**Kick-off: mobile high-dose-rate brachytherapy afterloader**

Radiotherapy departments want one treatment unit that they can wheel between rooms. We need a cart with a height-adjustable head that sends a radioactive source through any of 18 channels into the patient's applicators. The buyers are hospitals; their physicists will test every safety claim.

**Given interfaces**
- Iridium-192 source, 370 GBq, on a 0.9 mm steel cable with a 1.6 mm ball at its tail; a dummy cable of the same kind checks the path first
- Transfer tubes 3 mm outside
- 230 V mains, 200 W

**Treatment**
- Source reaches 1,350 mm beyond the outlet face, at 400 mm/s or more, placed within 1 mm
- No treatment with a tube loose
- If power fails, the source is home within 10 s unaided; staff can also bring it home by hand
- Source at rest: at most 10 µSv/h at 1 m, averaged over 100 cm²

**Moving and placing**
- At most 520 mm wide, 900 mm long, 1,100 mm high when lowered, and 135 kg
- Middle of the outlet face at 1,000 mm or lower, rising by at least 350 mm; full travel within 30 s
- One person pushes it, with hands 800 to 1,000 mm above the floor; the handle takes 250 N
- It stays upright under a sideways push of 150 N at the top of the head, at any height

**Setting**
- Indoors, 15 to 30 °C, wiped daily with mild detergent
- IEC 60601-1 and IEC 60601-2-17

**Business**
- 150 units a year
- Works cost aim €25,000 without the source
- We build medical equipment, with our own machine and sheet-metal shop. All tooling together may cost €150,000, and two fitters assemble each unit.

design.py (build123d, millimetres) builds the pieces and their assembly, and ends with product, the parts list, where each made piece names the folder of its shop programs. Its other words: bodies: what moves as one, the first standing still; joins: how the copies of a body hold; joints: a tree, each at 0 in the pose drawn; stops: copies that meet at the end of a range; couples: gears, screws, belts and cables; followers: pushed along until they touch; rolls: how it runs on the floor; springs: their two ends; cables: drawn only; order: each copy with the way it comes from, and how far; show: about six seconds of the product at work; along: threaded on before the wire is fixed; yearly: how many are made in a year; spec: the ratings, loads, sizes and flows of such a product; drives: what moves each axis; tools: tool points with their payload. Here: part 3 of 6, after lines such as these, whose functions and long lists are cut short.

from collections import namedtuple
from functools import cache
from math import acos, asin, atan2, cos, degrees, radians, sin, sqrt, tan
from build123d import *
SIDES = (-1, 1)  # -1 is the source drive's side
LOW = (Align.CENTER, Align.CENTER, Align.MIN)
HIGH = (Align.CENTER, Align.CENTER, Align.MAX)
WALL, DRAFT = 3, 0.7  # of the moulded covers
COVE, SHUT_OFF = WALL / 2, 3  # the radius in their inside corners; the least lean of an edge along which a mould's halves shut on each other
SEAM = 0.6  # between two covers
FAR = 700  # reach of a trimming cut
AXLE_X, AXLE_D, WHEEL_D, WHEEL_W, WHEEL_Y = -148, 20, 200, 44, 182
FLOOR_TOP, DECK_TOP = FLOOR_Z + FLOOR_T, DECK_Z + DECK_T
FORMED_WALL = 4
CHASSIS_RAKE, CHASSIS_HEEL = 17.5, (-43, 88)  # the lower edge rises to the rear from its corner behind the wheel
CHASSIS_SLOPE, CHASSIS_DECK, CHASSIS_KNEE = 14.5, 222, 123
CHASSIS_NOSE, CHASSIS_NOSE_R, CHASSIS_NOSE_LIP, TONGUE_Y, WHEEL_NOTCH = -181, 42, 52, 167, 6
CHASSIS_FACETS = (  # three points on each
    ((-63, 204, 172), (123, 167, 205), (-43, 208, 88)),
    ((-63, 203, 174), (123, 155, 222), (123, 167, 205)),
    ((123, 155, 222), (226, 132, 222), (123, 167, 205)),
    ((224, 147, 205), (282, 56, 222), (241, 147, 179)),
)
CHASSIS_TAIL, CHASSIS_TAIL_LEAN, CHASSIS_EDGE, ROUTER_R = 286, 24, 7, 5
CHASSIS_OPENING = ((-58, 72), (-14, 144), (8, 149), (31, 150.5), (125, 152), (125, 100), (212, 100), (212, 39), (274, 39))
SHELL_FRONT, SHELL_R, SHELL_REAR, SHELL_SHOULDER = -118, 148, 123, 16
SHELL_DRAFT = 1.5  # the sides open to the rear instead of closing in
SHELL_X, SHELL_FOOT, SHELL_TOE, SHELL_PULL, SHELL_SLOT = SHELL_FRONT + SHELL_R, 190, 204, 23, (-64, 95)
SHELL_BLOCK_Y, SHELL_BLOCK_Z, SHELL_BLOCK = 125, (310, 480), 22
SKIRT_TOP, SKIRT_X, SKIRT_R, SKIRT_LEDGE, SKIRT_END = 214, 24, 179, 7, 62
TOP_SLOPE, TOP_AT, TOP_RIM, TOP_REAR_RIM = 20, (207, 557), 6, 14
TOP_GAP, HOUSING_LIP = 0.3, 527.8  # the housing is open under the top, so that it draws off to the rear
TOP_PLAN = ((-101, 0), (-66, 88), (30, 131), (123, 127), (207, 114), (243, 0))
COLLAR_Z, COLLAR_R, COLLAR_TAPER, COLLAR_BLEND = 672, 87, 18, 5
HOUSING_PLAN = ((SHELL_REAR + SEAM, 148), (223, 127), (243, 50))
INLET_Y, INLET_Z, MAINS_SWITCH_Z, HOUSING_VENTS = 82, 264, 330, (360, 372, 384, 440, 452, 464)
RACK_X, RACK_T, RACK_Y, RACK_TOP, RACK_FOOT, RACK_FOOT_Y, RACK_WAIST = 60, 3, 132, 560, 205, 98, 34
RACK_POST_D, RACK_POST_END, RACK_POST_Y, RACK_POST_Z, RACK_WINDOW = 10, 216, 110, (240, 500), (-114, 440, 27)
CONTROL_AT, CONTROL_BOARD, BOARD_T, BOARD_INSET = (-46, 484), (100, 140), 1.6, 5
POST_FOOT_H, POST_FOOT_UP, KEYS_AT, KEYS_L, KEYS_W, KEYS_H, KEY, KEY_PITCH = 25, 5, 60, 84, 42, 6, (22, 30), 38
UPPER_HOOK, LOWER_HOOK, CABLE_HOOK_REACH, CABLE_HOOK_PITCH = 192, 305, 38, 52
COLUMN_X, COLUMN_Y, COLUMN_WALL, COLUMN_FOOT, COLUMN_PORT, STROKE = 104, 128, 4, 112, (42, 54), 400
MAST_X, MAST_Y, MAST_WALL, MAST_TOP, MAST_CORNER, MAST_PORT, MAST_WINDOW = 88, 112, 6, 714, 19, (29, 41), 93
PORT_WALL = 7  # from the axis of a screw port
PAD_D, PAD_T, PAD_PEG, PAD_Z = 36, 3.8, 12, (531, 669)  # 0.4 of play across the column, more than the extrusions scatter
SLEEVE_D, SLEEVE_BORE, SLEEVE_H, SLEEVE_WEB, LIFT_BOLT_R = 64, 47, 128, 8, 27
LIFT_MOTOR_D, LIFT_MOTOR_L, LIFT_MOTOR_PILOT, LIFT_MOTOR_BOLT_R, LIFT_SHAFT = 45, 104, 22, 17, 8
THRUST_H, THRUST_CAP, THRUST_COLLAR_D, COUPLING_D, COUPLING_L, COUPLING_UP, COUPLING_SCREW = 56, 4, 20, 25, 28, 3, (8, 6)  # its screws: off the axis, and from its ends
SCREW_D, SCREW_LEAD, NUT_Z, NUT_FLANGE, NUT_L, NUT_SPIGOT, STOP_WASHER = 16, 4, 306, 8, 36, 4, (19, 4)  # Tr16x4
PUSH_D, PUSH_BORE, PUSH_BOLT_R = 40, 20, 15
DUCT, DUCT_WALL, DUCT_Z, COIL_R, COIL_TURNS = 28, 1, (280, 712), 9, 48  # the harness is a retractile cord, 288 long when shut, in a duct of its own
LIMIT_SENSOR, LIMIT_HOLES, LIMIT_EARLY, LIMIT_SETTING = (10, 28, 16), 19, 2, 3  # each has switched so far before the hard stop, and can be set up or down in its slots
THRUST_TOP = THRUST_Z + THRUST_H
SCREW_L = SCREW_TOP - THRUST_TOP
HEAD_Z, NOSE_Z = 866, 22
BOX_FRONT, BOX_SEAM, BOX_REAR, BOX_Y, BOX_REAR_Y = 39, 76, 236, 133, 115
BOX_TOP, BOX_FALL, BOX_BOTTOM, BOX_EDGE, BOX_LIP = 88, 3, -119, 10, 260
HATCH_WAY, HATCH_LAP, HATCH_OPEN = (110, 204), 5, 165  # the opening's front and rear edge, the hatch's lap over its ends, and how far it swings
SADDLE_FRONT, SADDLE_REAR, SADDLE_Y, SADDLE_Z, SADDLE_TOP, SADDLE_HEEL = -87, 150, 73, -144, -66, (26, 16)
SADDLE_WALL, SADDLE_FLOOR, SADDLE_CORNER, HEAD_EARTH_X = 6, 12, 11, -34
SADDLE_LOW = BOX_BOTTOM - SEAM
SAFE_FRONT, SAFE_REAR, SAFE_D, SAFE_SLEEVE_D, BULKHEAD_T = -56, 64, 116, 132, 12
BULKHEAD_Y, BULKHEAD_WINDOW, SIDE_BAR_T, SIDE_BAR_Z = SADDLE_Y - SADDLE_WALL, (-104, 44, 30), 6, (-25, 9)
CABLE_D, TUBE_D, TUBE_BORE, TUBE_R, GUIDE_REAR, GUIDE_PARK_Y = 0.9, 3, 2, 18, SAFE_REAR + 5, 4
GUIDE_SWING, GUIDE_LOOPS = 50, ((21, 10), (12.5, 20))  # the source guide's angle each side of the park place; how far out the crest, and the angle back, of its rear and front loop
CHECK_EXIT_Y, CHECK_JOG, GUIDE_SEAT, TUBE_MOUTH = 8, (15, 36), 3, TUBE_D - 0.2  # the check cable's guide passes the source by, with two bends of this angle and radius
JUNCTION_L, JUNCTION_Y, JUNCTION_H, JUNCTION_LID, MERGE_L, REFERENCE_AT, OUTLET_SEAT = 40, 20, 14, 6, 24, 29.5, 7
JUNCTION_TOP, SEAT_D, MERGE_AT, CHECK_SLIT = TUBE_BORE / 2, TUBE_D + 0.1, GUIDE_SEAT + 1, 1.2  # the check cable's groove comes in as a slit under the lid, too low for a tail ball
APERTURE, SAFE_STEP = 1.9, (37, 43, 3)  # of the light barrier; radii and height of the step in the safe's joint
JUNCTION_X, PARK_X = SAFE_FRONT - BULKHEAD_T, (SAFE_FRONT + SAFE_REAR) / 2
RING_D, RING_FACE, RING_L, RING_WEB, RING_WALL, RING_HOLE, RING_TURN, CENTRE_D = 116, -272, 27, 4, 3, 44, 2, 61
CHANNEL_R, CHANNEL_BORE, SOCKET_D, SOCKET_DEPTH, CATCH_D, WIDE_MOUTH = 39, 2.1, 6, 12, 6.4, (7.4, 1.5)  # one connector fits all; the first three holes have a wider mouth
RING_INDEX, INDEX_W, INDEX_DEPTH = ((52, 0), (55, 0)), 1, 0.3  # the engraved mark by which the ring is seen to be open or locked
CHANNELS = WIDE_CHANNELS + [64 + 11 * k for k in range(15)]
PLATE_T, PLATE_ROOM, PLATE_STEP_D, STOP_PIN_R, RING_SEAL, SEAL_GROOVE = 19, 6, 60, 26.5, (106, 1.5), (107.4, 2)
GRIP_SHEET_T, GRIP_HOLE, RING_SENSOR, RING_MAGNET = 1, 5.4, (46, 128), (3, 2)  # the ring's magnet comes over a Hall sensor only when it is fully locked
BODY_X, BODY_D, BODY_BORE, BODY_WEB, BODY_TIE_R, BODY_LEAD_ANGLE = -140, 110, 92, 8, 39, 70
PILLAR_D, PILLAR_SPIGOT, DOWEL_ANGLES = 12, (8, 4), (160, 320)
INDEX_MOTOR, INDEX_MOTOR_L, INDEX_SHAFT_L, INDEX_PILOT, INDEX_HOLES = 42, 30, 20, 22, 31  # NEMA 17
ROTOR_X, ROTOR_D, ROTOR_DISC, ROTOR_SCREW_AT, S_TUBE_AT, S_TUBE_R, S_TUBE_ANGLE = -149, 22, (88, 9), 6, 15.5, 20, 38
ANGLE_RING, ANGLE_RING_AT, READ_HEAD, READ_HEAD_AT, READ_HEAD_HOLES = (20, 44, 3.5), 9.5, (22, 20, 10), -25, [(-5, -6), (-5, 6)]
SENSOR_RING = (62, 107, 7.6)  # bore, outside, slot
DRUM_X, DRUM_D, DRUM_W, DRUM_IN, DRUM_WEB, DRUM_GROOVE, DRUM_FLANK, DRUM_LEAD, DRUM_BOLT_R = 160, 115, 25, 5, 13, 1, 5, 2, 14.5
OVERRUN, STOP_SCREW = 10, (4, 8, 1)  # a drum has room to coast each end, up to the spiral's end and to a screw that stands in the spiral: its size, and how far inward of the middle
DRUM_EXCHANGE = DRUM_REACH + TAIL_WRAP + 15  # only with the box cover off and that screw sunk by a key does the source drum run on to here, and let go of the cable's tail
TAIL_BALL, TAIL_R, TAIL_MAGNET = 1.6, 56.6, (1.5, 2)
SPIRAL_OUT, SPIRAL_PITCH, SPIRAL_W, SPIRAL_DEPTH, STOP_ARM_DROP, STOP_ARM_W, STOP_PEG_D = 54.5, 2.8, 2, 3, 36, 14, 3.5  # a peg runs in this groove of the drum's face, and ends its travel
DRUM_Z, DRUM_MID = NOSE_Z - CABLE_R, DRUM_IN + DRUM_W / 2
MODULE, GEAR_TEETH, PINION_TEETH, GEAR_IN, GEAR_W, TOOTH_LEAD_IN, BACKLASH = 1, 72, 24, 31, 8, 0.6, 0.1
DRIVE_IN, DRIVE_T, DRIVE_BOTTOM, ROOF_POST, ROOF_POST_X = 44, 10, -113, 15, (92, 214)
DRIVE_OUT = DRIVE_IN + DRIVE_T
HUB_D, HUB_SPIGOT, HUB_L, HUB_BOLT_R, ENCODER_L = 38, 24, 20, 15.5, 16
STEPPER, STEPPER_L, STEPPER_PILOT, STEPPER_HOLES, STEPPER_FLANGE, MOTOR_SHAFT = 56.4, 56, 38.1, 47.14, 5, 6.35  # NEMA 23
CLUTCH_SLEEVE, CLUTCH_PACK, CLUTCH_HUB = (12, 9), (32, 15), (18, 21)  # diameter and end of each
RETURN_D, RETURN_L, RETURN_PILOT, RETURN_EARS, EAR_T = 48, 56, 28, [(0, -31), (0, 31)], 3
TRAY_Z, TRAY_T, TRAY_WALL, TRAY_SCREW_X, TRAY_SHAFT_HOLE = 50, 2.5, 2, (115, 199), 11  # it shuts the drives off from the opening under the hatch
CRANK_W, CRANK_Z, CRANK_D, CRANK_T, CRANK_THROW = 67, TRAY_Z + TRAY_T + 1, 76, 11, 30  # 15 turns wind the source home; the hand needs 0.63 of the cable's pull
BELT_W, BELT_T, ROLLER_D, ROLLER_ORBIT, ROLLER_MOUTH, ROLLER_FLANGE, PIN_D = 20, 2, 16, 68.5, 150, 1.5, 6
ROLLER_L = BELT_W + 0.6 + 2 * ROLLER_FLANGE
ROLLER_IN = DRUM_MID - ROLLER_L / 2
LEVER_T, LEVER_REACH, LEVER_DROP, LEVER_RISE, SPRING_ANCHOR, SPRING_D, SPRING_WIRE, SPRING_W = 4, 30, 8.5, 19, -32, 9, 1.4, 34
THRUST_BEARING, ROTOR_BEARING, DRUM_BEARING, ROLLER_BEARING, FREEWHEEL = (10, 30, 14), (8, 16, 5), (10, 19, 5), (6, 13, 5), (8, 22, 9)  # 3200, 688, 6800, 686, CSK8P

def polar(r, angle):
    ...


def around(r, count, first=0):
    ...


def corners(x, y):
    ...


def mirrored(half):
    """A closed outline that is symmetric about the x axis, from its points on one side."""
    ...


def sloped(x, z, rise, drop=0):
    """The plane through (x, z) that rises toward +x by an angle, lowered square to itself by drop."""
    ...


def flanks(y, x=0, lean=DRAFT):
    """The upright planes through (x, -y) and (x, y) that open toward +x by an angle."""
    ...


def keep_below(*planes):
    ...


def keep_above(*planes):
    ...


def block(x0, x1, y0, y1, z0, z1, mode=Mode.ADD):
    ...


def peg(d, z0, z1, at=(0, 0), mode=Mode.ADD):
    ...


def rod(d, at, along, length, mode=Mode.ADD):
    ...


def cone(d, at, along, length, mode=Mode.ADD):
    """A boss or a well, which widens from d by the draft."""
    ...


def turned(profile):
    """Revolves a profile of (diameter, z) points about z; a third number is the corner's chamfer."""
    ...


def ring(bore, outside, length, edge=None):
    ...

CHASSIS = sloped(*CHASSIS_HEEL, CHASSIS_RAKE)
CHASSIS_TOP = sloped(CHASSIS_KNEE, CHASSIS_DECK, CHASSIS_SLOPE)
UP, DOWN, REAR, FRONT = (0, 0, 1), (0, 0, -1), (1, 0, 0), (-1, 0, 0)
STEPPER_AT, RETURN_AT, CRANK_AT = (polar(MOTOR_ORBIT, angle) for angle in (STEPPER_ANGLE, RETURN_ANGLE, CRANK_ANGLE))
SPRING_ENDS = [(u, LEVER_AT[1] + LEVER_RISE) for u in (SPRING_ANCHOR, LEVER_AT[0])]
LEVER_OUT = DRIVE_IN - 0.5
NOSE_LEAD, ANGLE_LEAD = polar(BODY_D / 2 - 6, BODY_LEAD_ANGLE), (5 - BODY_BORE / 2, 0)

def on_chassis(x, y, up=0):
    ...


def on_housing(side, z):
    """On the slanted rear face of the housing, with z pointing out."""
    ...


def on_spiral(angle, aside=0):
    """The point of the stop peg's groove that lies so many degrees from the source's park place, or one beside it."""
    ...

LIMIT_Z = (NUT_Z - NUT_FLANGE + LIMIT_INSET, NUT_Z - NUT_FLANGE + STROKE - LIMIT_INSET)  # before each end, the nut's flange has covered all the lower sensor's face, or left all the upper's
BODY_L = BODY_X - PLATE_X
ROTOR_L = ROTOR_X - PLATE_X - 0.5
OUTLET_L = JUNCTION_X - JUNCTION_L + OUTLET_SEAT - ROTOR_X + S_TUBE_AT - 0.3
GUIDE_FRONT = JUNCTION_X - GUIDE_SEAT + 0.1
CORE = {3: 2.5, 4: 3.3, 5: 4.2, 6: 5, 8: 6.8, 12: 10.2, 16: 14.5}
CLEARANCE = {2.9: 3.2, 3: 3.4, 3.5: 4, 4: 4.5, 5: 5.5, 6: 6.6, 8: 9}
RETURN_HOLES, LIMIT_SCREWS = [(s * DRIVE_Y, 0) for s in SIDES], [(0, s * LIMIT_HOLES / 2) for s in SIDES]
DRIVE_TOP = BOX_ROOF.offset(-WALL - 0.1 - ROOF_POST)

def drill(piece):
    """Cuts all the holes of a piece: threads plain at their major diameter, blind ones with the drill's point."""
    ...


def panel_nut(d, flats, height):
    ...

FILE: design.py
def make_key_bezel():
    """Holds the two lift keys, with a guard between them."""
    with BuildPart() as bezel:
        with BuildSketch():
            RectangleRounded(KEYS_L, KEYS_W, 4)
        extrude(amount=KEYS_H)
        with BuildSketch(Plane.XZ):
            Polygon((-7, KEYS_H), (7, KEYS_H), (2, KEYS_H + 12), (-2, KEYS_H + 12), align=None)
        extrude(amount=7, both=True)
        with Locations(*[(s * KEY_PITCH / 2, 0, 2) for s in SIDES]):
            Box(KEY[0] + 0.4, KEY[1] + 0.4, KEYS_H, align=LOW, mode=Mode.SUBTRACT)
        block(-KEY_PITCH / 2, KEY_PITCH / 2, -4, 4, 0, 4, Mode.SUBTRACT)  # way for the keys' tails
        drill("Key bezel")
    return bezel.part


def make_lift_key():
    with BuildPart() as key:
        Box(*KEY, KEYS_H - 1.5, align=LOW)
        chamfer(key.edges().group_by(Axis.Z)[-1], 1)
    return key.part


def make_cable_hook():
    with BuildPart() as hook:
        with BuildSketch():
            RectangleRounded(44, 64, 6)
        extrude(amount=4)
        with BuildSketch():
            RectangleRounded(20, 30, 8)
        extrude(amount=CABLE_HOOK_REACH)
        with BuildSketch(Plane.XY.offset(CABLE_HOOK_REACH - 5)):
            with Locations((20, 0)):
                Ellipse(36, 21)
        extrude(amount=5)
        fillet(hook.faces().sort_by(Axis.Z)[-1].outer_wire().edges(), 1.5)
        drill("Cable hook")
    return hook.part


CONNECTOR_D, CONNECTOR_NECK, CONNECTOR_GROOVE = SOCKET_D - 0.1, 3.6, (17.9, 22.6)  # the ring's bevel draws home a connector that stands up to 0.7 short
CONNECTOR_PROFILE = [(CHANNEL_BORE, 0), (CONNECTOR_D, 0, 0.8), (CONNECTOR_D, CONNECTOR_GROOVE[0], 0.4), *[(CONNECTOR_NECK, z) for z in CONNECTOR_GROOVE], (CONNECTOR_D, CONNECTOR_GROOVE[1]), (CONNECTOR_D, 24),
                     (7, 24), (7, 36), (4.5, 48), (TUBE_D + 0.1, 48), (TUBE_D + 0.1, 25), (CHANNEL_BORE, 24.7)]


def make_tube_connector():
    """Bonded on a transfer tube's end; the lock ring catches in its groove. It is slimmer than the channels' pitch of 7.5."""
    with BuildPart() as connector:
        turned(CONNECTOR_PROFILE)
    return connector.part


# ================================================================ Lift
def octagon(x, y, corner):
    return mirrored([(-x, y - corner), (corner - x, y), (x - corner, y), (x, y - corner)])


def moving_section():
    """An extruded tube with a screw port in each corner."""
    with BuildSketch() as section:
        RectangleRounded(COLUMN_X, COLUMN_Y, 3)
        Polygon(*octagon(COLUMN_X / 2 - COLUMN_WALL, COLUMN_Y / 2 - COLUMN_WALL, MAST_CORNER + 2), align=None, mode=Mode.SUBTRACT)
        with Locations(*corners(*COLUMN_PORT)):
            Circle(CORE[8] / 2, mode=Mode.SUBTRACT)
    return section.sketch


def fixed_section():
    x, y, rib = MAST_X / 2 - MAST_WALL, MAST_Y / 2 - MAST_WALL, [p - PORT_WALL for p in MAST_PORT]
    quarter = [(x, rib[1]), (rib[0] + 4, rib[1]), (rib[0], rib[1] + 4), (rib[0], y)]
    with BuildSketch() as section:
        Polygon(*octagon(MAST_X / 2, MAST_Y / 2, MAST_CORNER), align=None)
        Polygon(*mirrored([(-u, v) for u, v in quarter] + quarter[::-1]), align=None, mode=Mode.SUBTRACT)
        with Locations(*corners(*MAST_PORT)):
            Circle(CORE[8] / 2, mode=Mode.SUBTRACT)
    return section.sketch


def make_moving_column():
    with BuildPart() as column:
        extrude(moving_section(), HEAD_Z + SADDLE_Z - COLUMN_FOOT)
        drill("Moving column")
    return column.part


LIMIT_SLOTS = [(y, z - FLOOR_TOP) for z in LIMIT_Z for _, y in LIMIT_SCREWS]


def make_fixed_column():
    with BuildPart() as column:
        extrude(fixed_section(), MAST_TOP - FLOOR_TOP)
        with BuildSketch(Plane.YZ.offset(-MAST_X / 2)), Locations(*LIMIT_SLOTS):
            SlotCenterToCenter(2 * LIMIT_SETTING, CLEARANCE[3], rotation=90)
        extrude(amount=MAST_WALL, mode=Mode.SUBTRACT)
        drill("Fixed column")
    return column.part


PAD_PROFILE = [(0, -5), (PAD_PEG + 0.08, -5, 0.5), (PAD_PEG + 0.08, 0), (PAD_D, 0), (PAD_D, PAD_T, 1.5), (0, PAD_T)]
SLEEVE_PROFILE = [(SLEEVE_BORE, 0), (SLEEVE_D, 0, 0.5), (SLEEVE_D, SLEEVE_H, 0.5), (LIFT_MOTOR_PILOT + 0.1, SLEEVE_H), (LIFT_MOTOR_PILOT + 0.1, SLEEVE_H - SLEEVE_WEB), (SLEEVE_BORE, SLEEVE_H - SLEEVE_WEB)]
THRUST_SEAT, THRUST_COLLAR_L = THRUST_H - THRUST_BEARING[2], NUT_Z - NUT_L - THRUST_TOP
THRUST_PROFILE = [(42, 0), (SLEEVE_D, 0, 0.5), (SLEEVE_D, THRUST_H, 0.5), (THRUST_BEARING[1], THRUST_H, 0.5), (THRUST_BEARING[1], THRUST_SEAT), (26, THRUST_SEAT), (26, THRUST_SEAT - 8), (42, THRUST_SEAT - 8)]  # seat of a 3200
THRUST_COLLAR_PROFILE = [(THRUST_BEARING[0] - 0.03, 0), (15, 0), (15, 1), (THRUST_COLLAR_D, 1, 0.3), (THRUST_COLLAR_D, THRUST_COLLAR_L, 0.3), (THRUST_BEARING[0] - 0.03, THRUST_COLLAR_L, 0.5)]
STOP_WASHER_PROFILE = [(0, 0), (STOP_WASHER[0], 0, 0.3), (*STOP_WASHER, 0.8), (0, STOP_WASHER[1])]


def turned_piece(profile, name=None):
    with BuildPart() as piece:
        turned(profile)
        if name:
            drill(name)
    return piece.part


def make_slide_pad():
    return turned_piece(PAD_PROFILE)


def make_motor_sleeve():
    return turned_piece(SLEEVE_PROFILE, "Motor sleeve")


def make_thrust_housing():
    return turned_piece(THRUST_PROFILE, "Thrust housing")


def make_thrust_cap():
    return turned_piece(ring(THRUST_COLLAR_D + 4, SLEEVE_D + 2, THRUST_CAP), "Thrust cap")


def make_thrust_collar():
    """Gives the bearing a full shoulder under the thread, and ends the lift's way down: the nut comes on to it."""
    return turned_piece(THRUST_COLLAR_PROFILE)


def make_harness_duct():
    """Keeps the coiled cord from the screw and its nut."""
    with BuildPart() as duct:
        with BuildSketch():
            Rectangle(DUCT, DUCT)
            Rectangle(DUCT - 2 * DUCT_WALL, DUCT - 2 * DUCT_WALL, mode=Mode.SUBTRACT)
        extrude(amount=DUCT_Z[1] - DUCT_Z[0])
    return duct.part


def make_push_tube():
    return turned_piece(ring(PUSH_BORE, PUSH_D, HEAD_Z + SADDLE_Z - NUT_Z), "Push tube")


def make_lift_motor():
    with BuildPart() as motor:
        turned([(0, -LIFT_MOTOR_L), (LIFT_MOTOR_D, -LIFT_MOTOR_L, 2), (LIFT_MOTOR_D, 0), (LIFT_MOTOR_PILOT, 0), (LIFT_MOTOR_PILOT, 3), (LIFT_SHAFT + 0.05, 3), (LIFT_SHAFT + 0.05, -30), (0, -30)])
        for at in around(LIFT_MOTOR_BOLT_R, 4, 45):
            peg(4, -10, 0, at, Mode.SUBTRACT)
    return motor.part


def flatted_shaft(d, z0, z1, flat, bore=0):
    """A motor's shaft with a flat 0.5 deep between two heights."""
    with BuildPart() as shaft:
        turned([(bore, z0), (d, z0, 0.3), (d, z1, 0.3), (bore, z1)])
        block(d / 2 - 0.5, d, -d, d, *flat, Mode.SUBTRACT)
    return shaft.part


def make_lift_motor_shaft():
    return flatted_shaft(LIFT_SHAFT, -29.9, 23, (8, 23))


def make_coupling():
    with BuildPart() as coupling:
        turned(ring(LIFT_SHAFT, COUPLING_D, COUPLING_L, 0.5))
        block(LIFT_SHAFT / 2 - 0.5, LIFT_SHAFT, -3, 3, 0, 12)
    return coupling.part


def make_lead_screw():
    """Rolled Tr16x4, its end turned inside the core of 11.5 for a 3200, an M10x1 nut and the coupling."""
    journal = THRUST_BEARING[0]
    return turned_piece([(0, -37), (LIFT_SHAFT, -37, 0.5), (LIFT_SHAFT, -24), (journal, -24, 0.5), (journal, THRUST_COLLAR_L), (SCREW_D, THRUST_COLLAR_L), (SCREW_D, SCREW_L, 0.5),
                         (5, SCREW_L), (5, SCREW_L - 15), (0, SCREW_L - 15)])


def make_lift_nut():
    """Bronze flange nut with its safety nut below."""
    with BuildPart() as nut:
        turned([(SCREW_D + 0.1, -NUT_L), (20, -NUT_L), (20, 10 - NUT_L), (22, 10 - NUT_L), (22, -NUT_FLANGE), (PUSH_D, -NUT_FLANGE), (PUSH_D, 0), (PUSH_BORE - 0.3, 0), (PUSH_BORE - 0.3, NUT_SPIGOT), (SCREW_D + 0.1, NUT_SPIGOT)])
        for at in around(PUSH_BOLT_R, 4, 45):
            peg(4.5, -NUT_FLANGE, 0, at, Mode.SUBTRACT)
    return nut.part


def make_lock_nut():
    return panel_nut(10, 16, 5)


def make_stop_washer():
    """Ends the lift: the nut comes up against it."""
    return turned_piece(STOP_WASHER_PROFILE, "Stop washer")


def make_limit_sensor():
    """It lies inside the mast, with its lead downward."""
    with BuildPart() as sensor:
        Box(*LIMIT_SENSOR, align=LOW)
        for at in LIMIT_SCREWS:
            peg(3, 0, 8, at, Mode.SUBTRACT)
    return sensor.part


# ================================================================ Chassis and pedestal covers
def facet(points, side, inset):
    a, b, c = (CHASSIS.to_local_coords(Vector(x, side * y, z)) for x, y, z in points)
    normal = (b - a).cross(c - a).normalized()
    normal *= 1 if normal.Y * side > 0 else -1
    return Plane(a - normal * inset, z_dir=normal)


def chassis_body(inset, below):
    """The faceted wedge of the chassis, standing on its raked lower edge."""
    knee, nose, tail = (CHASSIS.to_local_coords(Vector(x, 0, z)) for x, z in ((CHASSIS_KNEE, CHASSIS_DECK), (CHASSIS_NOSE, WHEEL_D / 2), (CHASSIS_TAIL, CHASSIS_DECK)))
    with BuildPart() as body:
        block(-FAR / 2, FAR, -FAR / 2, FAR / 2, -below, FAR / 2)
        keep_below(sloped(knee.X, knee.Z, CHASSIS_SLOPE - CHASSIS_RAKE, inset), sloped(nose.X, nose.Z, 86, inset))
        fillet(body.edges().filter_by(Axis.Y).group_by(Axis.X)[1], CHASSIS_NOSE_R - inset)
        keep_below(sloped(knee.X, knee.Z, -CHASSIS_RAKE, inset), sloped(tail.X, tail.Z, CHASSIS_TAIL_LEAN - 90 - CHASSIS_RAKE, inset))
        keep_below(*(facet(points, s, inset) for s in SIDES for points in CHASSIS_FACETS))
    return body.part


def chassis_rounded(inset):
    with BuildPart() as body:
        add(chassis_body(CHASSIS_EDGE, 20))
        offset(amount=CHASSIS_EDGE - inset)
        keep_above(Plane.XY.offset(-10))
    return body.part


def chassis_opening():
    """The way through the cover for column, shell, rack and post."""
    top = [(CHASSIS.to_local_coords(Vector(x, y, min(on_chassis(x, y).position.Z, CHASSIS_DECK))).X, y) for x, y in CHASSIS_OPENING]
    with BuildSketch() as opening:
        Polygon(*mirrored(top), align=None)
        fillet(opening.vertices(), ROUTER_R - 1)
    return opening.sketch


def make_chassis_cover():
    with BuildPart() as cover:
        add(chassis_rounded(0))
        add(chassis_rounded(FORMED_WALL), mode=Mode.SUBTRACT)
        keep_above(Plane.XY)
        with BuildSketch():
            with Locations(*[(WHEEL_NOTCH - FAR / 2, s * (TONGUE_Y + FAR / 2)) for s in SIDES]):
                RectangleRounded(FAR, FAR, 2 * ROUTER_R)
            add(chassis_opening())
        extrude(amount=FAR, mode=Mode.SUBTRACT)
        block(-FAR, 0, -TONGUE_Y, TONGUE_Y, 0, CHASSIS_NOSE_LIP, Mode.SUBTRACT)
        drill("Chassis cover")
    return cover.part


def shell_plan(inset, rear=SHELL_REAR):
    dx, y = polar(SHELL_R - inset, 90 + SHELL_DRAFT)
    end = y + (rear - SHELL_X - dx) * tan(radians(SHELL_DRAFT))
    with BuildSketch() as plan:
        with BuildLine():
            ThreePointArc((SHELL_X + dx, y), (SHELL_FRONT + inset, 0), (SHELL_X + dx, -y))
            Polyline((SHELL_X + dx, -y), (rear, -end), (rear, end), (SHELL_X + dx, y))
        make_face()
    return plan.sketch


@cache
def shell_body(inset, rear=SHELL_REAR, foot=SHELL_FOOT):
    with BuildPart() as body:
        extrude(Pos(0, 0, foot) * shell_plan(inset, rear), FAR, dir=UP)
        keep_below(sloped(*TOP_AT, -TOP_SLOPE, TOP_RIM + inset))
        fillet(body.faces().sort_by(Axis.Z)[-1].edges().sort_by(Axis.X)[:-1], SHELL_SHOULDER - inset)
    return body.part


def make_shell():
    with BuildPart() as shell:
        add(shell_body(0))
        add(shell_body(FORMED_WALL, SHELL_REAR + 1, SHELL_FOOT - 1), mode=Mode.SUBTRACT)
        keep_above(sloped(SHELL_FRONT, SHELL_TOE, -SHELL_PULL))
        block(SHELL_SLOT[0], FAR, -SHELL_SLOT[1], SHELL_SLOT[1], TOP_AT[1], FAR, Mode.SUBTRACT)
    return shell.part


def make_shell_block():
    """Bonded inside the shell; the rack's screw goes into it."""
    with BuildPart() as lug:
        block(-SHELL_BLOCK, 0, -7, 30, -SHELL_BLOCK / 2, SHELL_BLOCK / 2)
        extrude(Pos(-RACK_X, -SHELL_BLOCK_Y, -SHELL_BLOCK) * shell_plan(FORMED_WALL + 0.1), 2 * SHELL_BLOCK, dir=UP, mode=Mode.INTERSECT)
        drill("Shell block")
    return lug.part


def skirt_cone(inset):
    foot = on_chassis(SKIRT_X - SKIRT_R, 0).position.Z
    with BuildPart() as cone:
        for x, r, z in ((SKIRT_X, SKIRT_R - 1, foot - 3), (SKIRT_X, SKIRT_R - 1.1, foot + 3), (SHELL_X + 1, SHELL_R + SKIRT_LEDGE + 1, SKIRT_TOP)):
            with BuildSketch(Plane.XY.offset(z - inset)):
                with Locations((x, 0)):
                    Circle(r - inset)
        loft(ruled=True)
    return cone.part


def skirt_body(inset):
    with BuildPart() as body:
        add(skirt_cone(inset))
        if not inset:
            fillet(body.faces().sort_by(Axis.Z)[-1].edges(), 3)
        keep_below(sloped(SKIRT_END - inset, SKIRT_TOP, -80))
    return body.part

def make_skirt():
    with BuildPart() as skirt:
        add(skirt_body(0))
        add(skirt_body(WALL), mode=Mode.SUBTRACT)
        keep_above(CHASSIS_TOP)
        add(shell_room(), mode=Mode.SUBTRACT)
    return skirt.part


def shell_room():
    """The shell's place in the skirt, which widens downward by the draft."""
    with BuildPart() as room:
        loft([Pos(0, 0, SKIRT_TOP + z) * shell_plan(z * tan(radians(DRAFT)) - SEAM) for z in (-100, 40)])
    return room.part


def top_plan(inset):
    nose, cheek, waist, seam, corner, tail = TOP_PLAN
    pulled = [(nose[0] + inset, 0), (cheek[0] + 0.7 * inset, cheek[1] - 0.7 * inset), *((x, y - inset) for x, y in (waist, seam)), (corner[0] - inset / 2, corner[1] - inset)]
    with BuildSketch() as plan:
        with BuildLine():
            Spline(*[(x, -y) for x, y in reversed(pulled[1:])], *pulled)
            ThreePointArc(pulled[-1], (tail[0] - inset, 0), (pulled[-1][0], -pulled[-1][1]))
        make_face()
    return plan.sketch


def collar_cone(inset):
    depth = 140
    with BuildPart() as cone:
        with Locations((0, 0, COLLAR_Z - inset)):
            Cone(COLLAR_R - inset + depth * tan(radians(COLLAR_TAPER)), COLLAR_R - inset, depth, align=HIGH)
        fillet(cone.edges().sort_by(Axis.Z)[-1], 4)
        keep_above(sloped(*TOP_AT, -TOP_SLOPE, 1 + 2 * inset))
    return cone.part


def top_outline(inset):
    with BuildPart() as outline:
        loft([Pos(0, 0, TOP_AT[1] + 40 + z) * top_plan(inset + z * tan(radians(2 * DRAFT))) for z in (-100, 100)])
    return outline.part


def top_body(inset):
    with BuildPart() as body:
        add(top_outline(inset))
        keep_below(sloped(*TOP_AT, -TOP_SLOPE, inset))
        if inset == WALL:
            fillet(body.faces().sort_by(Axis.Z)[-1].edges(), COVE)
        add(collar_cone(inset))
        fillet(body.edges(Select.NEW), COLLAR_BLEND + inset)
    return body.part


def under_rim():
    """All below the top's rim, which is deeper over the rear housing."""
    step = [sloped(*TOP_AT, -TOP_SLOPE, drop).from_local_coords((u, 0)) for u, drop in ((-FAR / 2, TOP_RIM), (-87, TOP_RIM), (-82, TOP_REAR_RIM), (FAR / 4, TOP_REAR_RIM))]
    with BuildPart() as below:
        with BuildSketch(Plane.XZ):
            Polygon((step[0].X, 0), (step[-1].X, 0), *[(p.X, p.Z) for p in reversed(step)], align=None)
        extrude(amount=FAR / 2, both=True)
    return below.part


def make_pedestal_top():
    """Bonded on the shell."""
    with BuildPart() as top:
        add(top_body(0))
        add([top_body(WALL), under_rim()], mode=Mode.SUBTRACT)
        with BuildSketch():
            RectangleRounded(COLUMN_X + 2, COLUMN_Y + 2, 3)
        extrude(amount=FAR, mode=Mode.SUBTRACT)
    return top.part


def housing_plan(inset):
    (x0, y0), (x1, y1), _ = HOUSING_PLAN
    with BuildSketch() as plan:
        Polygon(*mirrored([(2 * x0 - x1, 2 * y0 - y1), *HOUSING_PLAN[1:]]), align=None)
        fillet(plan.vertices().sort_by(Axis.X)[2:], 8)
        if inset:
            offset(amount=-inset)
    return plan.sketch


def housing_body(inset):
    with BuildPart() as shoulder:  # the end of the shell's shoulder is moulded with the housing, as the formed shell can't close it
        add(shell_body(inset, SHELL_REAR + 40))
        keep_below(sloped(SHELL_REAR + 22, 564, -50, inset), Plane.YZ.offset(SHELL_REAR + 35))
        keep_above(Plane.YZ.offset(SHELL_REAR - 10), Plane.XY.offset(TOP_AT[1] - 10))
        with BuildPart(mode=Mode.SUBTRACT):
            block(0, FAR, -FAR, FAR, 0, FAR)
            keep_below(*flanks(TOP_PLAN[3][1] + 1.5 + inset, SHELL_REAR))
        extrude(housing_plan(inset), FAR, dir=UP, mode=Mode.INTERSECT)
    with BuildPart() as body:
        extrude(housing_plan(inset), FAR, dir=UP)
        keep_below(sloped(*TOP_AT, -TOP_SLOPE, TOP_REAR_RIM + SEAM + inset))
        if inset == WALL:
            fillet(body.faces().sort_by(Axis.Z)[-1].edges(), COVE)
        add(shoulder.part)
        keep_above(Plane.YZ.offset(SHELL_REAR + SEAM - inset), sloped(SHELL_REAR, CHASSIS_DECK - inset, DRAFT))
    return body.part


HOUSING_SCREWS = [(s * RACK_POST_Y, z) for s in SIDES for z in RACK_POST_Z]


def housing_opening():
    """The rear wall ends square at its lip, with none of the roof left on it."""
    with BuildPart() as opening:
        block(0, FAR, -FAR, FAR, 0, FAR)
        keep_above(sloped(HOUSING_PLAN[2][0], HOUSING_LIP, DRAFT))
        extrude(housing_plan(WALL), FAR, dir=UP)
        add(top_outline(-TOP_GAP), mode=Mode.INTERSECT)
    return opening.part


def make_rear_housing():
    with BuildPart() as bosses:
        for at in HOUSING_SCREWS:
            cone(13, (RACK_POST_END, *at), REAR, 30)
        extrude(housing_plan(1), FAR, dir=UP, mode=Mode.INTERSECT)
    with BuildPart() as housing:
        add(housing_body(0))
        add([housing_body(WALL), housing_opening()], mode=Mode.SUBTRACT)
        add(bosses.part)
        fillet([e for e in housing.edges(Select.NEW) if e.center().X > RACK_POST_END + 1], COVE)
        for at in HOUSING_SCREWS:
            cone(8.6, (RACK_POST_END + 4, *at), REAR, 30, Mode.SUBTRACT)
            rod(CLEARANCE[4], (RACK_POST_END, *at), REAR, 4, Mode.SUBTRACT)
        for s, z, d in ((-1, INLET_Z, 17), (1, INLET_Z, 23), (1, MAINS_SWITCH_Z, 7)):
            rod(d, (on_housing(s, z) * Pos(0, 0, -WALL / 2)).position - (10, 0, 0), REAR, 20, Mode.SUBTRACT)
        with Locations((on_housing(-1, MAINS_SWITCH_Z) * Pos(0, 0, -WALL / 2)).position):
            Box(20, 22.4, 28.2, mode=Mode.SUBTRACT)
        with Locations(*[on_housing(s, z).position for s in SIDES for z in HOUSING_VENTS]):
            Box(24, 40, 3, mode=Mode.SUBTRACT)
    return housing.part


# ================================================================ Frame of the head, safe and guides
SADDLE_POCKET = (SADDLE_FRONT + SADDLE_WALL, BOX_SEAM + 38)


def saddle_plan():
    with BuildSketch() as plan:
        with Locations(((SADDLE_FRONT + SADDLE_REAR) / 2, 0)):
            RectangleRounded(SADDLE_REAR - SADDLE_FRONT, 2 * SADDLE_Y, 4)
    return plan.sketch


def saddle_pocket():
    with BuildSketch() as pocket:
        with Locations((sum(SADDLE_POCKET) / 2, 0)):
            RectangleRounded(SADDLE_POCKET[1] - SADDLE_POCKET[0], 2 * BULKHEAD_Y + 0.1, SADDLE_CORNER)
    return pocket.sketch


def make_saddle():
    """A tub on top of the column, in which the bulkheads stand."""
    with BuildPart() as saddle:
        extrude(saddle_plan(), SADDLE_TOP - SADDLE_Z)
        extrude(Pos(0, 0, SADDLE_FLOOR) * saddle_pocket(), FAR, mode=Mode.SUBTRACT)
        block(BOX_SEAM, FAR, -FAR, FAR, SADDLE_LOW - SADDLE_Z, FAR, Mode.SUBTRACT)
        keep_above(sloped(SADDLE_REAR - SADDLE_HEEL[0], 0, degrees(atan2(*SADDLE_HEEL[::-1]))))
        drill("Saddle")
    return saddle.part


def bulkhead(name):
    z, width, height = BULKHEAD_WINDOW
    with BuildPart() as plate:
        with BuildSketch():
            with BuildLine():
                ThreePointArc((BULKHEAD_Y, NOSE_Z), (0, NOSE_Z + BULKHEAD_Y), (-BULKHEAD_Y, NOSE_Z))
                foot = SADDLE_Z + SADDLE_FLOOR
                Polyline((-BULKHEAD_Y, NOSE_Z), (-BULKHEAD_Y, foot + 2), (2 - BULKHEAD_Y, foot), (BULKHEAD_Y - 2, foot), (BULKHEAD_Y, foot + 2), (BULKHEAD_Y, NOSE_Z))
            make_face()
            with Locations((0, z if name == "Rear bulkhead" else z + 42)):  # way for the cables
                RectangleRounded(width, height, 8, mode=Mode.SUBTRACT)
        extrude(amount=BULKHEAD_T)
        drill(name)
    return plate.part


def make_front_bulkhead():
    return bulkhead("Front bulkhead")


def make_rear_bulkhead():
    return bulkhead("Rear bulkhead")


def make_side_bar():
    with BuildPart() as bar:
        with BuildSketch():
            with Locations(((JUNCTION_X + BOX_SEAM) / 2, sum(SIDE_BAR_Z) / 2)):
                RectangleRounded(BOX_SEAM - JUNCTION_X, SIDE_BAR_Z[1] - SIDE_BAR_Z[0], 3)
        extrude(amount=SIDE_BAR_T)
        drill("Side bar")
    return bar.part


SAFE_SLEEVE_PROFILE = [(SAFE_D + 0.2, 0, 0.5), (SAFE_SLEEVE_D, 0, 0.5), (SAFE_SLEEVE_D, SAFE_REAR - SAFE_FRONT, 0.5), (SAFE_D + 0.2, SAFE_REAR - SAFE_FRONT, 0.5)]


def make_safe_sleeve():
    return turned_piece(SAFE_SLEEVE_PROFILE, "Safe sleeve")


def jog(offset, angle, r):
    """Two opposite bends that shift a tube sideways: the straight between them, and their length along the way."""
    straight = (abs(offset) - 2 * r * (1 - cos(radians(angle)))) / sin(radians(angle))
    return straight, 2 * r * sin(radians(angle)) + straight * cos(radians(angle))


def bend_path(start, heading, moves):
    """The middle line of a flat bent tube: a move is a length, or (angle, radius) turning to the left."""
    at, edges = Vector(*start), []
    for move in moves:
        if isinstance(move, tuple):
            angle, r = move
            side = 90 if angle > 0 else -90
            centre = at + Vector(*polar(r, heading + side))
            middle, end = (centre + Vector(*polar(r, heading - side + angle * f)) for f in (0.5, 1))
            edges.append(Edge.make_three_point_arc(at, middle, end))
            heading += angle
        else:
            end = at + Vector(*polar(move, heading))
            edges.append(Edge.make_line(at, end))
        at = end
    return Wire(edges)


def along_path(path, d, bore=0):
    with BuildPart() as tube:
        with BuildSketch(Plane(path @ 0, z_dir=path % 0)):
            Circle(d / 2)
            if bore:
                Circle(bore / 2, mode=Mode.SUBTRACT)
        sweep(path=path)
    return tube.part


def guide_moves():
    """From the drum into the middle of the safe, where the source parks, and out on the nose's axis. It swings no wider than it must for any ray from there to cross 40 of tungsten."""
    (rear_y, rear), (front_y, front) = GUIDE_LOOPS
    jogs = ((rear_y - DRUM_MID, rear), (rear_y + GUIDE_PARK_Y, GUIDE_SWING), (front_y + GUIDE_PARK_Y, GUIDE_SWING), (front_y, front))
    straights, runs = zip(*(jog(offset, angle, TUBE_R) for offset, angle in jogs))
    bends = (rear, -rear - GUIDE_SWING, 2 * GUIDE_SWING, -GUIDE_SWING - front, front)
    feeds = (*straights, PARK_X - sum(runs[2:]) - GUIDE_FRONT)
    return [GUIDE_REAR - PARK_X - sum(runs[:2]), *(move for angle, feed in zip(bends, feeds) for move in ((angle, TUBE_R), feed))]


def check_moves():
    angle, r = CHECK_JOG
    (straight, run), end = jog(DRUM_MID - CHECK_EXIT_Y, angle, r), GUIDE_SEAT + 2
    return [GUIDE_REAR - GUIDE_FRONT - run - end, (angle, r), straight, (-angle, r), end]


GUIDE_PATHS = {side: bend_path((GUIDE_REAR, side * DRUM_MID), 180, moves) for side, moves in zip(SIDES, (guide_moves(), check_moves()))}


def bent_tube(path, name):
    with BuildPart() as tube:
        add(along_path(path, TUBE_D, TUBE_BORE))
        drill(name)
    return tube.part


def make_guide_tube():
    return bent_tube(GUIDE_PATHS[-1], "Guide tube")


def make_check_tube():
    return bent_tube(GUIDE_PATHS[1], "Check tube")


def safe_block():
    """Sintered tungsten alloy, with a way for each guide tube."""
    with BuildPart() as safe:
        rod(SAFE_D, (SAFE_FRONT, 0, 0), REAR, SAFE_REAR - SAFE_FRONT)
        chamfer(safe.edges().filter_by(GeomType.CIRCLE), 1)
        add([along_path(path, TUBE_D + 0.2) for path in GUIDE_PATHS.values()], mode=Mode.SUBTRACT)
    return safe.part


def safe_step(play):
    """A ring round the source, so that no ray runs along the joint."""
    inner, outer, height = SAFE_STEP
    with BuildPart() as step, Locations((PARK_X, 0)):
        Cylinder(outer + play, height + play, align=LOW)
        Cylinder(inner - play, height + play, align=LOW, mode=Mode.SUBTRACT)
    return step.part


def make_safe_half():
    with BuildPart() as tongue:
        add(safe_step(0))
        for path in GUIDE_PATHS.values():
            with BuildSketch():
                trace(path, TUBE_D + 0.4)
            extrude(amount=SAFE_STEP[2], dir=UP, mode=Mode.SUBTRACT)
    with BuildPart() as half:
        add(safe_block())
        keep_below(Plane.XY)
        add(tongue.part)
    return half.part


def make_safe_top_half():
    with BuildPart() as half:
        add(safe_block())
        keep_above(Plane.XY)
        add(safe_step(0.2), mode=Mode.SUBTRACT)
    return half.part


def merge_path():
    """The check cable's groove, from its tube into the source's straight one."""
    angle = 2 * degrees(atan2(CHECK_EXIT_Y, MERGE_L))
    r = MERGE_L / 2 / sin(radians(angle))
    return bend_path((2, CHECK_EXIT_Y), 180, [2 + MERGE_AT, (angle, r), (-angle, r), 2])


TUBE_SEATS = [((2, y), (-GUIDE_SEAT, y)) for y in (0, CHECK_EXIT_Y)] + [((-JUNCTION_L - 2, 0), (OUTLET_SEAT - JUNCTION_L, 0))]
SLIT_RAMP = (TUBE_BORE - CHECK_SLIT) / (MERGE_L / 2)  # the check groove's floor rises along its first bend


def make_junction():
    """The source's way runs straight through. Each tube lies in a round seat, whose ball end leads into the groove."""
    with BuildPart() as ramp:
        with BuildSketch(Plane.XY.offset(-TUBE_BORE / 2)):
            trace(merge_path(), TUBE_BORE)
        extrude(amount=TUBE_BORE, dir=UP)
        keep_above(sloped(-MERGE_AT, -TUBE_BORE / 2, -degrees(atan2(SLIT_RAMP, 1))))
    with BuildPart() as junction:
        block(-JUNCTION_L, 0, -JUNCTION_Y, JUNCTION_Y, -JUNCTION_H, JUNCTION_TOP)
        with BuildSketch(Plane.XY.offset(JUNCTION_TOP - CHECK_SLIT)):
            trace(merge_path(), TUBE_BORE)
        extrude(amount=TUBE_BORE, dir=UP, mode=Mode.SUBTRACT)
        add(ramp.part, mode=Mode.SUBTRACT)
        block(-JUNCTION_L, 0, -TUBE_BORE / 2, TUBE_BORE / 2, -TUBE_BORE / 2, JUNCTION_TOP, Mode.SUBTRACT)
        for outside, end in TUBE_SEATS:
            rod(SEAT_D, outside, Vector(end) - outside, abs(end[0] - outside[0]), Mode.SUBTRACT)
            with Locations(end):
                Sphere(SEAT_D / 2, mode=Mode.SUBTRACT)
            with BuildSketch():
                SlotCenterPoint(outside, end, SEAT_D)
            extrude(amount=JUNCTION_TOP, mode=Mode.SUBTRACT)
        drill("Junction")
    return junction.part


def make_junction_lid():
    with BuildPart() as lid:
        block(OUTLET_SEAT - JUNCTION_L + 0.2, -GUIDE_SEAT - 0.2, -JUNCTION_Y, JUNCTION_Y, 0, JUNCTION_LID)
        drill("Junction lid")
    return lid.part


def make_optical_part():
    """A 3 mm lamp or phototransistor."""
    with BuildPart() as part:
        turned([(0, 0), (3.8, 0), (3.8, 1), (3, 1), (3, 3.7), (2.2, 4.7), (0, 5.2)])
        block(-1.5, 1.5, -0.25, 0.25, -4, 0)
    return part.part


def make_outlet_tube():
    return turned_piece(ring(TUBE_BORE, TUBE_D, OUTLET_L), "Outlet tube")


def make_radiation_detector():
    return turned_piece([(0, -10), (8, -10, 0.5), (8, 0), (16, 0), (16, 48, 1), (0, 48)])


# ================================================================ Indexer
PILLAR_L, PILLAR_PILOT = JUNCTION_X - BODY_X, PILLAR_SPIGOT[0] - 0.02
PILLAR_PROFILE = [(0, -PILLAR_SPIGOT[1]), (PILLAR_PILOT, -PILLAR_SPIGOT[1], 0.4), (PILLAR_PILOT, 0), (PILLAR_D, 0), (PILLAR_D, PILLAR_L), (PILLAR_PILOT, PILLAR_L),
                  (PILLAR_PILOT, PILLAR_L + PILLAR_SPIGOT[1], 0.4), (0, PILLAR_L + PILLAR_SPIGOT[1])]
BODY_PROFILE = [(INDEX_PILOT + 0.1, 0), (BODY_D, 0, 0.5), (BODY_D, BODY_L, 0.5), (BODY_BORE, BODY_L, 0.5), (BODY_BORE, BODY_WEB), (INDEX_PILOT + 0.1, BODY_WEB)]
BODY_NOTCH = (8, 20)
SHAFT_SEAT = BODY_X - ROTOR_X
SHAFT_DEPTH = INDEX_SHAFT_L - SHAFT_SEAT
ROTOR_STEP = ANGLE_RING_AT + ANGLE_RING[2]
ROTOR_PROFILE = [(8, 0, 0.3), (ANGLE_RING[0] - 0.03, 0, 0.5), (ANGLE_RING[0] - 0.03, ROTOR_STEP), (ROTOR_D, ROTOR_STEP), (ROTOR_D, ROTOR_L - ROTOR_DISC[1]), (ROTOR_DISC[0], ROTOR_L - ROTOR_DISC[1], 0.5),
                 (ROTOR_DISC[0], ROTOR_L, 0.5), (10, ROTOR_L), (10, ROTOR_L + 0.5), (8, ROTOR_L + 0.5), (8, ROTOR_L + 6, 0.5), (0, ROTOR_L + 6), (0, SHAFT_DEPTH + 0.2), (8, SHAFT_DEPTH + 0.2)]
ROTOR_SLOT = (TUBE_D + 0.1, S_TUBE_AT, 52)  # width, from, to
PLATE_D = RING_D - 2 * RING_WALL - 0.2
PLATE_SEAT = ROTOR_BEARING[1] - 0.012  # N7, for a 688
PLATE_PROFILE = [(PLATE_SEAT, 0, 0.3), (PLATE_D, 0, 0.5), *[(d, (PLATE_T + s * SEAL_GROOVE[1]) / 2) for d, s in ((PLATE_D, -1), (SEAL_GROOVE[0], -1), (SEAL_GROOVE[0], 1), (PLATE_D, 1))],
                 (PLATE_D, PLATE_T, 0.5), (PLATE_STEP_D, PLATE_T), (PLATE_STEP_D, PLATE_T + PLATE_ROOM), (RING_HOLE - 0.1, PLATE_T + PLATE_ROOM), (RING_HOLE - 0.1, PLATE_T + PLATE_ROOM + RING_WEB + 0.2, 0.5),
                 (0, PLATE_T + PLATE_ROOM + RING_WEB + 0.2), (0, 7), (13, 7), (13, 5), (PLATE_SEAT, 5)]
RING_PROFILE = [(RING_D - 2 * RING_WALL, 0, 1), (RING_D, 0, 0.5), (RING_D, RING_L, 2), (RING_HOLE, RING_L), (RING_HOLE, RING_L - RING_WEB), (RING_D - 2 * RING_WALL, RING_L - RING_WEB)]
CENTRE_PROFILE = [(0, 0), (CENTRE_D, 0), (CENTRE_D, 1.5), (12, 6), (0, 6)]


def make_indexer_pillar():
    return turned_piece(PILLAR_PROFILE, "Indexer pillar")


def make_indexer_body():
    with BuildPart() as body:
        turned(BODY_PROFILE)
        with Locations(Rot(0, 0, BODY_LEAD_ANGLE)):  # way for the channel board's lead
            block(BODY_BORE / 2 - 2, BODY_D, -BODY_NOTCH[0] / 2, BODY_NOTCH[0] / 2, BODY_L - BODY_NOTCH[1], BODY_L, Mode.SUBTRACT)
        drill("Indexer body")
    return body.part


def square_motor(side, length, corner):
    with BuildSketch() as section:
        Rectangle(side, side)
        chamfer(section.vertices(), corner)
    extrude(section.sketch, length)


def make_indexer_motor():
    with BuildPart() as motor:
        square_motor(INDEX_MOTOR, -INDEX_MOTOR_L, 4)
        peg(INDEX_PILOT, 0, 2)
        peg(8.05, -INDEX_MOTOR_L, 2, mode=Mode.SUBTRACT)
        for at in corners(INDEX_HOLES / 2, INDEX_HOLES / 2):
            peg(3, -5.5, 0, at, Mode.SUBTRACT)
    return motor.part


def make_indexer_shaft():
    return flatted_shaft(8, -INDEX_MOTOR_L, INDEX_SHAFT_L, (SHAFT_SEAT, INDEX_SHAFT_L), 4)


def make_indexer_rotor():
    """Its tube is laid in from the side, on to the floors of a slot in the spindle and one in the disc."""
    width, start, end = ROTOR_SLOT
    with BuildPart() as rotor:
        turned(ROTOR_PROFILE)
        with BuildSketch(Plane.YZ.offset(-width / 2)):
            SlotCenterPoint((0, (start + end) / 2), (0, end), width)
        extrude(amount=ROTOR_D, mode=Mode.SUBTRACT)
        with BuildSketch(Plane.XY.offset(ROTOR_L - ROTOR_DISC[1])):
            SlotCenterPoint((CHANNEL_R + 10, 0), (CHANNEL_R, 0), width)
        extrude(amount=ROTOR_DISC[1], mode=Mode.SUBTRACT)
        drill("Indexer rotor")
    return rotor.part


def indexer_moves():
    straight, run = jog(CHANNEL_R, S_TUBE_ANGLE, S_TUBE_R)
    lead = 4.2
    return [lead, (-S_TUBE_ANGLE, S_TUBE_R), straight, (S_TUBE_ANGLE, S_TUBE_R), ROTOR_L - S_TUBE_AT - lead - run]


INDEXER_PATH = Plane.XZ * bend_path((0, S_TUBE_AT), 90, indexer_moves())


def make_indexer_tube():
    return bent_tube(INDEXER_PATH, "Indexer tube")


def make_angle_ring():
    return turned_piece(ring(*ANGLE_RING, 0.3))


def make_read_head():
    with BuildPart() as head:
        Box(*READ_HEAD, align=LOW)
        for at in READ_HEAD_HOLES:
            peg(CLEARANCE[3], 0, READ_HEAD[2], at, Mode.SUBTRACT)
    return head.part


def make_channel_plate():
    return turned_piece(PLATE_PROFILE, "Channel plate")


def make_ring_seal():
    with BuildPart() as seal:
        Torus((SEAL_GROOVE[0] + RING_SEAL[1]) / 2, RING_SEAL[1] / 2)
    return seal.part


def arc_slot(r, first, last, width):
    return SlotArc(Edge.make_three_point_arc(*(polar(r, a) for a in (first, (first + last) / 2, last))), width, mode=Mode.PRIVATE)


def make_lock_ring():
    with BuildPart() as lock:
        turned(RING_PROFILE)
        with BuildSketch(Plane.XY.offset(RING_L)):  # the stop pin runs in this slot
            add(arc_slot(STOP_PIN_R, 90, 90 + RING_TURN, 3.1))
        extrude(amount=-RING_WEB, mode=Mode.SUBTRACT)
        with BuildSketch(Plane.XY.offset(RING_L)):
            SlotArc(Edge.make_line(*RING_INDEX), INDEX_W)
        extrude(amount=-INDEX_DEPTH, mode=Mode.SUBTRACT)
        drill("Lock ring")
    return lock.part


def make_centre_cap():
    return turned_piece(CENTRE_PROFILE, "Centre cap")


def make_grip_sheet():
    """Its holes are tight on the connectors, and keep them home until the ring is turned."""
    with BuildPart() as sheet:
        turned(ring(*SENSOR_RING[:2], GRIP_SHEET_T))
        drill("Grip sheet")
    return sheet.part


def make_channel_board():
    """A light barrier looks across the slot at each channel."""
    bore, outside, slot = SENSOR_RING
    with BuildPart() as board:
        with BuildSketch():
            Circle(outside / 2)
            Circle(bore / 2, mode=Mode.SUBTRACT)
            add(arc_slot(CHANNEL_R, -CHANNELS[-1], -CHANNELS[0], slot), mode=Mode.SUBTRACT)
            with Locations(NOSE_LEAD):
                Circle(2.5, mode=Mode.SUBTRACT)
        extrude(amount=BOARD_T)
        drill("Channel board")
    return board.part


# ================================================================ Cable drives
def gear_outline(teeth):
    """Involute teeth of 20 degrees, the first on +x."""
    pitch = MODULE * teeth / 2
    base, tip, root = pitch * cos(radians(20)), pitch + MODULE, pitch - 1.25 * MODULE
    roll = lambda r: degrees(tan(acos(base / r)) - acos(base / r))
    half = lambda r: 90 / teeth - degrees(BACKLASH / 2 / pitch) + roll(pitch) - roll(r)
    low, edges = max(base, root + 0.3 * MODULE), []
    flank = [(r, half(r)) for r in (low, (low + tip) / 2, tip)]
    foot = flank[0][1] + degrees(0.15 * MODULE / root)
    for k in range(teeth):
        a, b = 360 * k / teeth, 360 * (k + 1) / teeth
        rise, fall = [polar(r, a - t) for r, t in flank], [polar(r, a + t) for r, t in reversed(flank)]
        edges += [Edge.make_line(polar(root, a - foot), rise[0]), Edge.make_three_point_arc(*rise), Edge.make_line(rise[-1], fall[0]), Edge.make_three_point_arc(*fall),
                  Edge.make_line(fall[-1], polar(root, a + foot)), Edge.make_line(polar(root, a + foot), polar(root, b - foot))]
    return Face(Wire(edges))


def gear(profile, teeth, name):
    with BuildPart() as wheel:
        turned(profile)
        drill(name)
        blank = Face(Wire.make_circle(MODULE * (teeth / 2 + 2)))
        extrude(blank - gear_outline(teeth), GEAR_W, dir=UP, mode=Mode.SUBTRACT)
    return wheel.part


DRUM_SPIGOT = 12
DRUM_L = GEAR_IN - DRUM_IN
DRUM_BEVEL = (2.4, 3)  # off the diameter, and along it: the groove runs out in it
DRUM_PROFILE = [(90, 0), (DRUM_D - DRUM_BEVEL[0], 0), (DRUM_D, DRUM_BEVEL[1]), (DRUM_D, DRUM_W - DRUM_BEVEL[1]), (DRUM_D - DRUM_BEVEL[0], DRUM_W), (50, DRUM_W), (50, DRUM_L),
                (DRUM_SPIGOT + 0.1, DRUM_L), (DRUM_SPIGOT + 0.1, DRUM_L - DRUM_WEB), (90, DRUM_L - DRUM_WEB)]
GEAR_TIPS, PINION_TIPS = ([(MODULE * (teeth + 2), z, TOOTH_LEAD_IN) for z in (0, GEAR_W)] for teeth in (GEAR_TEETH, PINION_TEETH))
DRUM_GEAR_PROFILE = [(DRUM_SPIGOT, 0, 0.3), *GEAR_TIPS, (DRUM_SPIGOT, GEAR_W, 0.6)]
PINION_PROFILE = [(MOTOR_SHAFT + 0.02, 0), *PINION_TIPS, (18, GEAR_W), (18, GEAR_W + 8, 0.5), (MOTOR_SHAFT + 0.02, GEAR_W + 8, 0.3)]
CLUTCH_PINION_PROFILE = [(CLUTCH_SLEEVE[0] - 0.03, 0), *PINION_TIPS, (CLUTCH_SLEEVE[0] - 0.03, GEAR_W, 0.5)]
SHAFT_FLANGE, SHAFT_END = 4.5, DRIVE_OUT + HUB_L + ENCODER_L - 3 - GEAR_IN - GEAR_W
DRUM_SHAFT_PROFILE = [(0, -16), (DRUM_SPIGOT - 0.02, -16, 0.5), (DRUM_SPIGOT - 0.02, 0), (40, 0, 0.5), (40, SHAFT_FLANGE, 0.5), (12, SHAFT_FLANGE), (12, 6), (10, 6), (10, SHAFT_END, 0.5), (0, SHAFT_END)]
HUB_SEAT = DRUM_BEARING[1] - 0.012  # N7, for two 6800
HUB_PROFILE = [(HUB_SEAT, 1 - DRIVE_T, 0.3), (HUB_SPIGOT - 0.02, 1 - DRIVE_T, 0.5), (HUB_SPIGOT - 0.02, 0), (HUB_D, 0, 0.5), (HUB_D, HUB_L, 0.5),
               (HUB_SEAT, HUB_L, 0.3), (HUB_SEAT, HUB_L - 5), (16, HUB_L - 5), (16, 6 - DRIVE_T), (HUB_SEAT, 6 - DRIVE_T)]
CRANK_SEAT = FREEWHEEL[1] - 0.02  # N6, for a CSK8
CRANK_PROFILE = [(CRANK_SEAT, 0, 0.3), (CRANK_D, 0, 1), (CRANK_D, CRANK_T, 1), (17, CRANK_T, 0.5), (17, FREEWHEEL[2]), (CRANK_SEAT, FREEWHEEL[2])]
ROLLER_SEAT, ROLLER_BORE = ROLLER_BEARING[1] - 0.012, 11  # N7, for two 686
ROLLER_END = [(ROLLER_BORE, ROLLER_BEARING[2]), (ROLLER_SEAT, ROLLER_BEARING[2]), (ROLLER_SEAT, 0, 0.3), (ROLLER_D + 3, 0), (ROLLER_D + 3, ROLLER_FLANGE), (ROLLER_D, ROLLER_FLANGE)]
ROLLER_PROFILE = ROLLER_END + [(d, ROLLER_L - z, *edge) for d, z, *edge in reversed(ROLLER_END)]


def pin_profile(face, shank):
    """A roller's pin, pressed by its shank into the face at that w; the groove takes a DIN 6799 clip of 5."""
    shoulder, groove = ROLLER_IN + ROLLER_L + 0.1 - face, ROLLER_IN - 0.95 - face
    return [(0, groove - 2), (PIN_D, groove - 2, 0.3), (PIN_D, groove), (5, groove), (5, groove + 0.75), (PIN_D, groove + 0.75), (PIN_D, shoulder), (10, shoulder), (10, 0), (PIN_D + 0.03, 0), (PIN_D + 0.03, shank, 0.4), (0, shank)]


ROLLER_PIN_PROFILE, TENSION_PIN_PROFILE = pin_profile(DRIVE_IN, DRIVE_T - 1), pin_profile(LEVER_OUT - LEVER_T, LEVER_T)

MOTOR_SEATS = ((STEPPER_AT, STEPPER_PILOT + 0.1), (RETURN_AT, RETURN_PILOT + 0.1), (CRANK_AT, RETURN_PILOT + 0.1))
SPRING_L = SPRING_ENDS[1][0] - SPRING_ENDS[0][0] - 3


def make_drive_plate():
    with BuildPart() as plate:
        block(BOX_SEAM - DRUM_X, BOX_REAR - DRUM_X, DRIVE_BOTTOM - DRUM_Z, BOX_TOP - DRUM_Z, 0, DRIVE_T)
        keep_below(Plane((DRIVE_TOP.origin.X - DRUM_X, DRIVE_TOP.origin.Z - DRUM_Z, 0), z_dir=(*polar(1, 90 - BOX_FALL), 0)))  # falls with the roof
        with BuildSketch(), Locations((sum(HATCH_WAY) / 2 - DRUM_X, TRAY_Z - DRUM_Z)):  # the cranks' tray stands in this
            RectangleRounded(HATCH_WAY[1] - HATCH_WAY[0] + 2 * (TRAY_WALL + 1), FAR, 1, align=(Align.CENTER, Align.MIN))
        extrude(amount=DRIVE_T, mode=Mode.SUBTRACT)
        for at, d in MOTOR_SEATS:
            peg(d, 0, DRIVE_T, at, Mode.SUBTRACT)
        drill("Drive plate")
    return plate.part


def make_drum_hub():
    return turned_piece(HUB_PROFILE, "Drum hub")


def make_drum_shaft():
    return turned_piece(DRUM_SHAFT_PROFILE, "Drum shaft")


def make_drum_gear():
    return gear(DRUM_GEAR_PROFILE, GEAR_TEETH, "Drum gear")


def spiral(aside=0):
    """The middle of the stop peg's groove, or a line beside it, as 33 arcs from its outer end."""
    points = [on_spiral((DRUM_EXCHANGE + OVERRUN) * k / 66 - OVERRUN, aside) for k in range(67)]
    return [Edge.make_three_point_arc(*points[k:k + 3]) for k in range(0, 66, 2)]


def spiral_groove():
    outer, inner = spiral(SPIRAL_W / 2), spiral(-SPIRAL_W / 2)
    ends = [Edge.make_three_point_arc(outer[k] @ t, spiral()[k] @ t + (spiral()[k] % t) * (t - 0.5) * SPIRAL_W, inner[k] @ t) for k, t in ((0, 0), (-1, 1))]
    return Face(Wire(outer + inner + ends))


def make_drum():
    """The cable lies in a helical groove, and the stop peg in a spiral one."""
    r = DRUM_D / 2
    with BuildPart() as turn:
        with BuildSketch(Plane.XZ):
            Polygon(*mirrored([(r - DRUM_GROOVE + h, DRUM_GROOVE / 2 + h * tan(radians(DRUM_FLANK))) for h in (0, 2 * DRUM_GROOVE)]), align=None)
        sweep(path=Edge.make_helix(DRUM_LEAD, DRUM_LEAD, r), is_frenet=True)
    with BuildPart() as drum:
        turned(DRUM_PROFILE)
        extrude(Pos(0, 0, DRUM_W) * spiral_groove(), SPIRAL_DEPTH, dir=DOWN, mode=Mode.SUBTRACT)
        turns = round(DRUM_W / 2 / DRUM_LEAD) + 1
        for k in range(-turns, turns):
            add(Pos(0, 0, DRUM_W / 2 + k * DRUM_LEAD) * turn.part, mode=Mode.SUBTRACT, clean=False)
        drill("Drum")
    return drum.part


def make_tail_ball():
    with BuildPart() as ball:
        Sphere(TAIL_BALL / 2)
    return ball.part
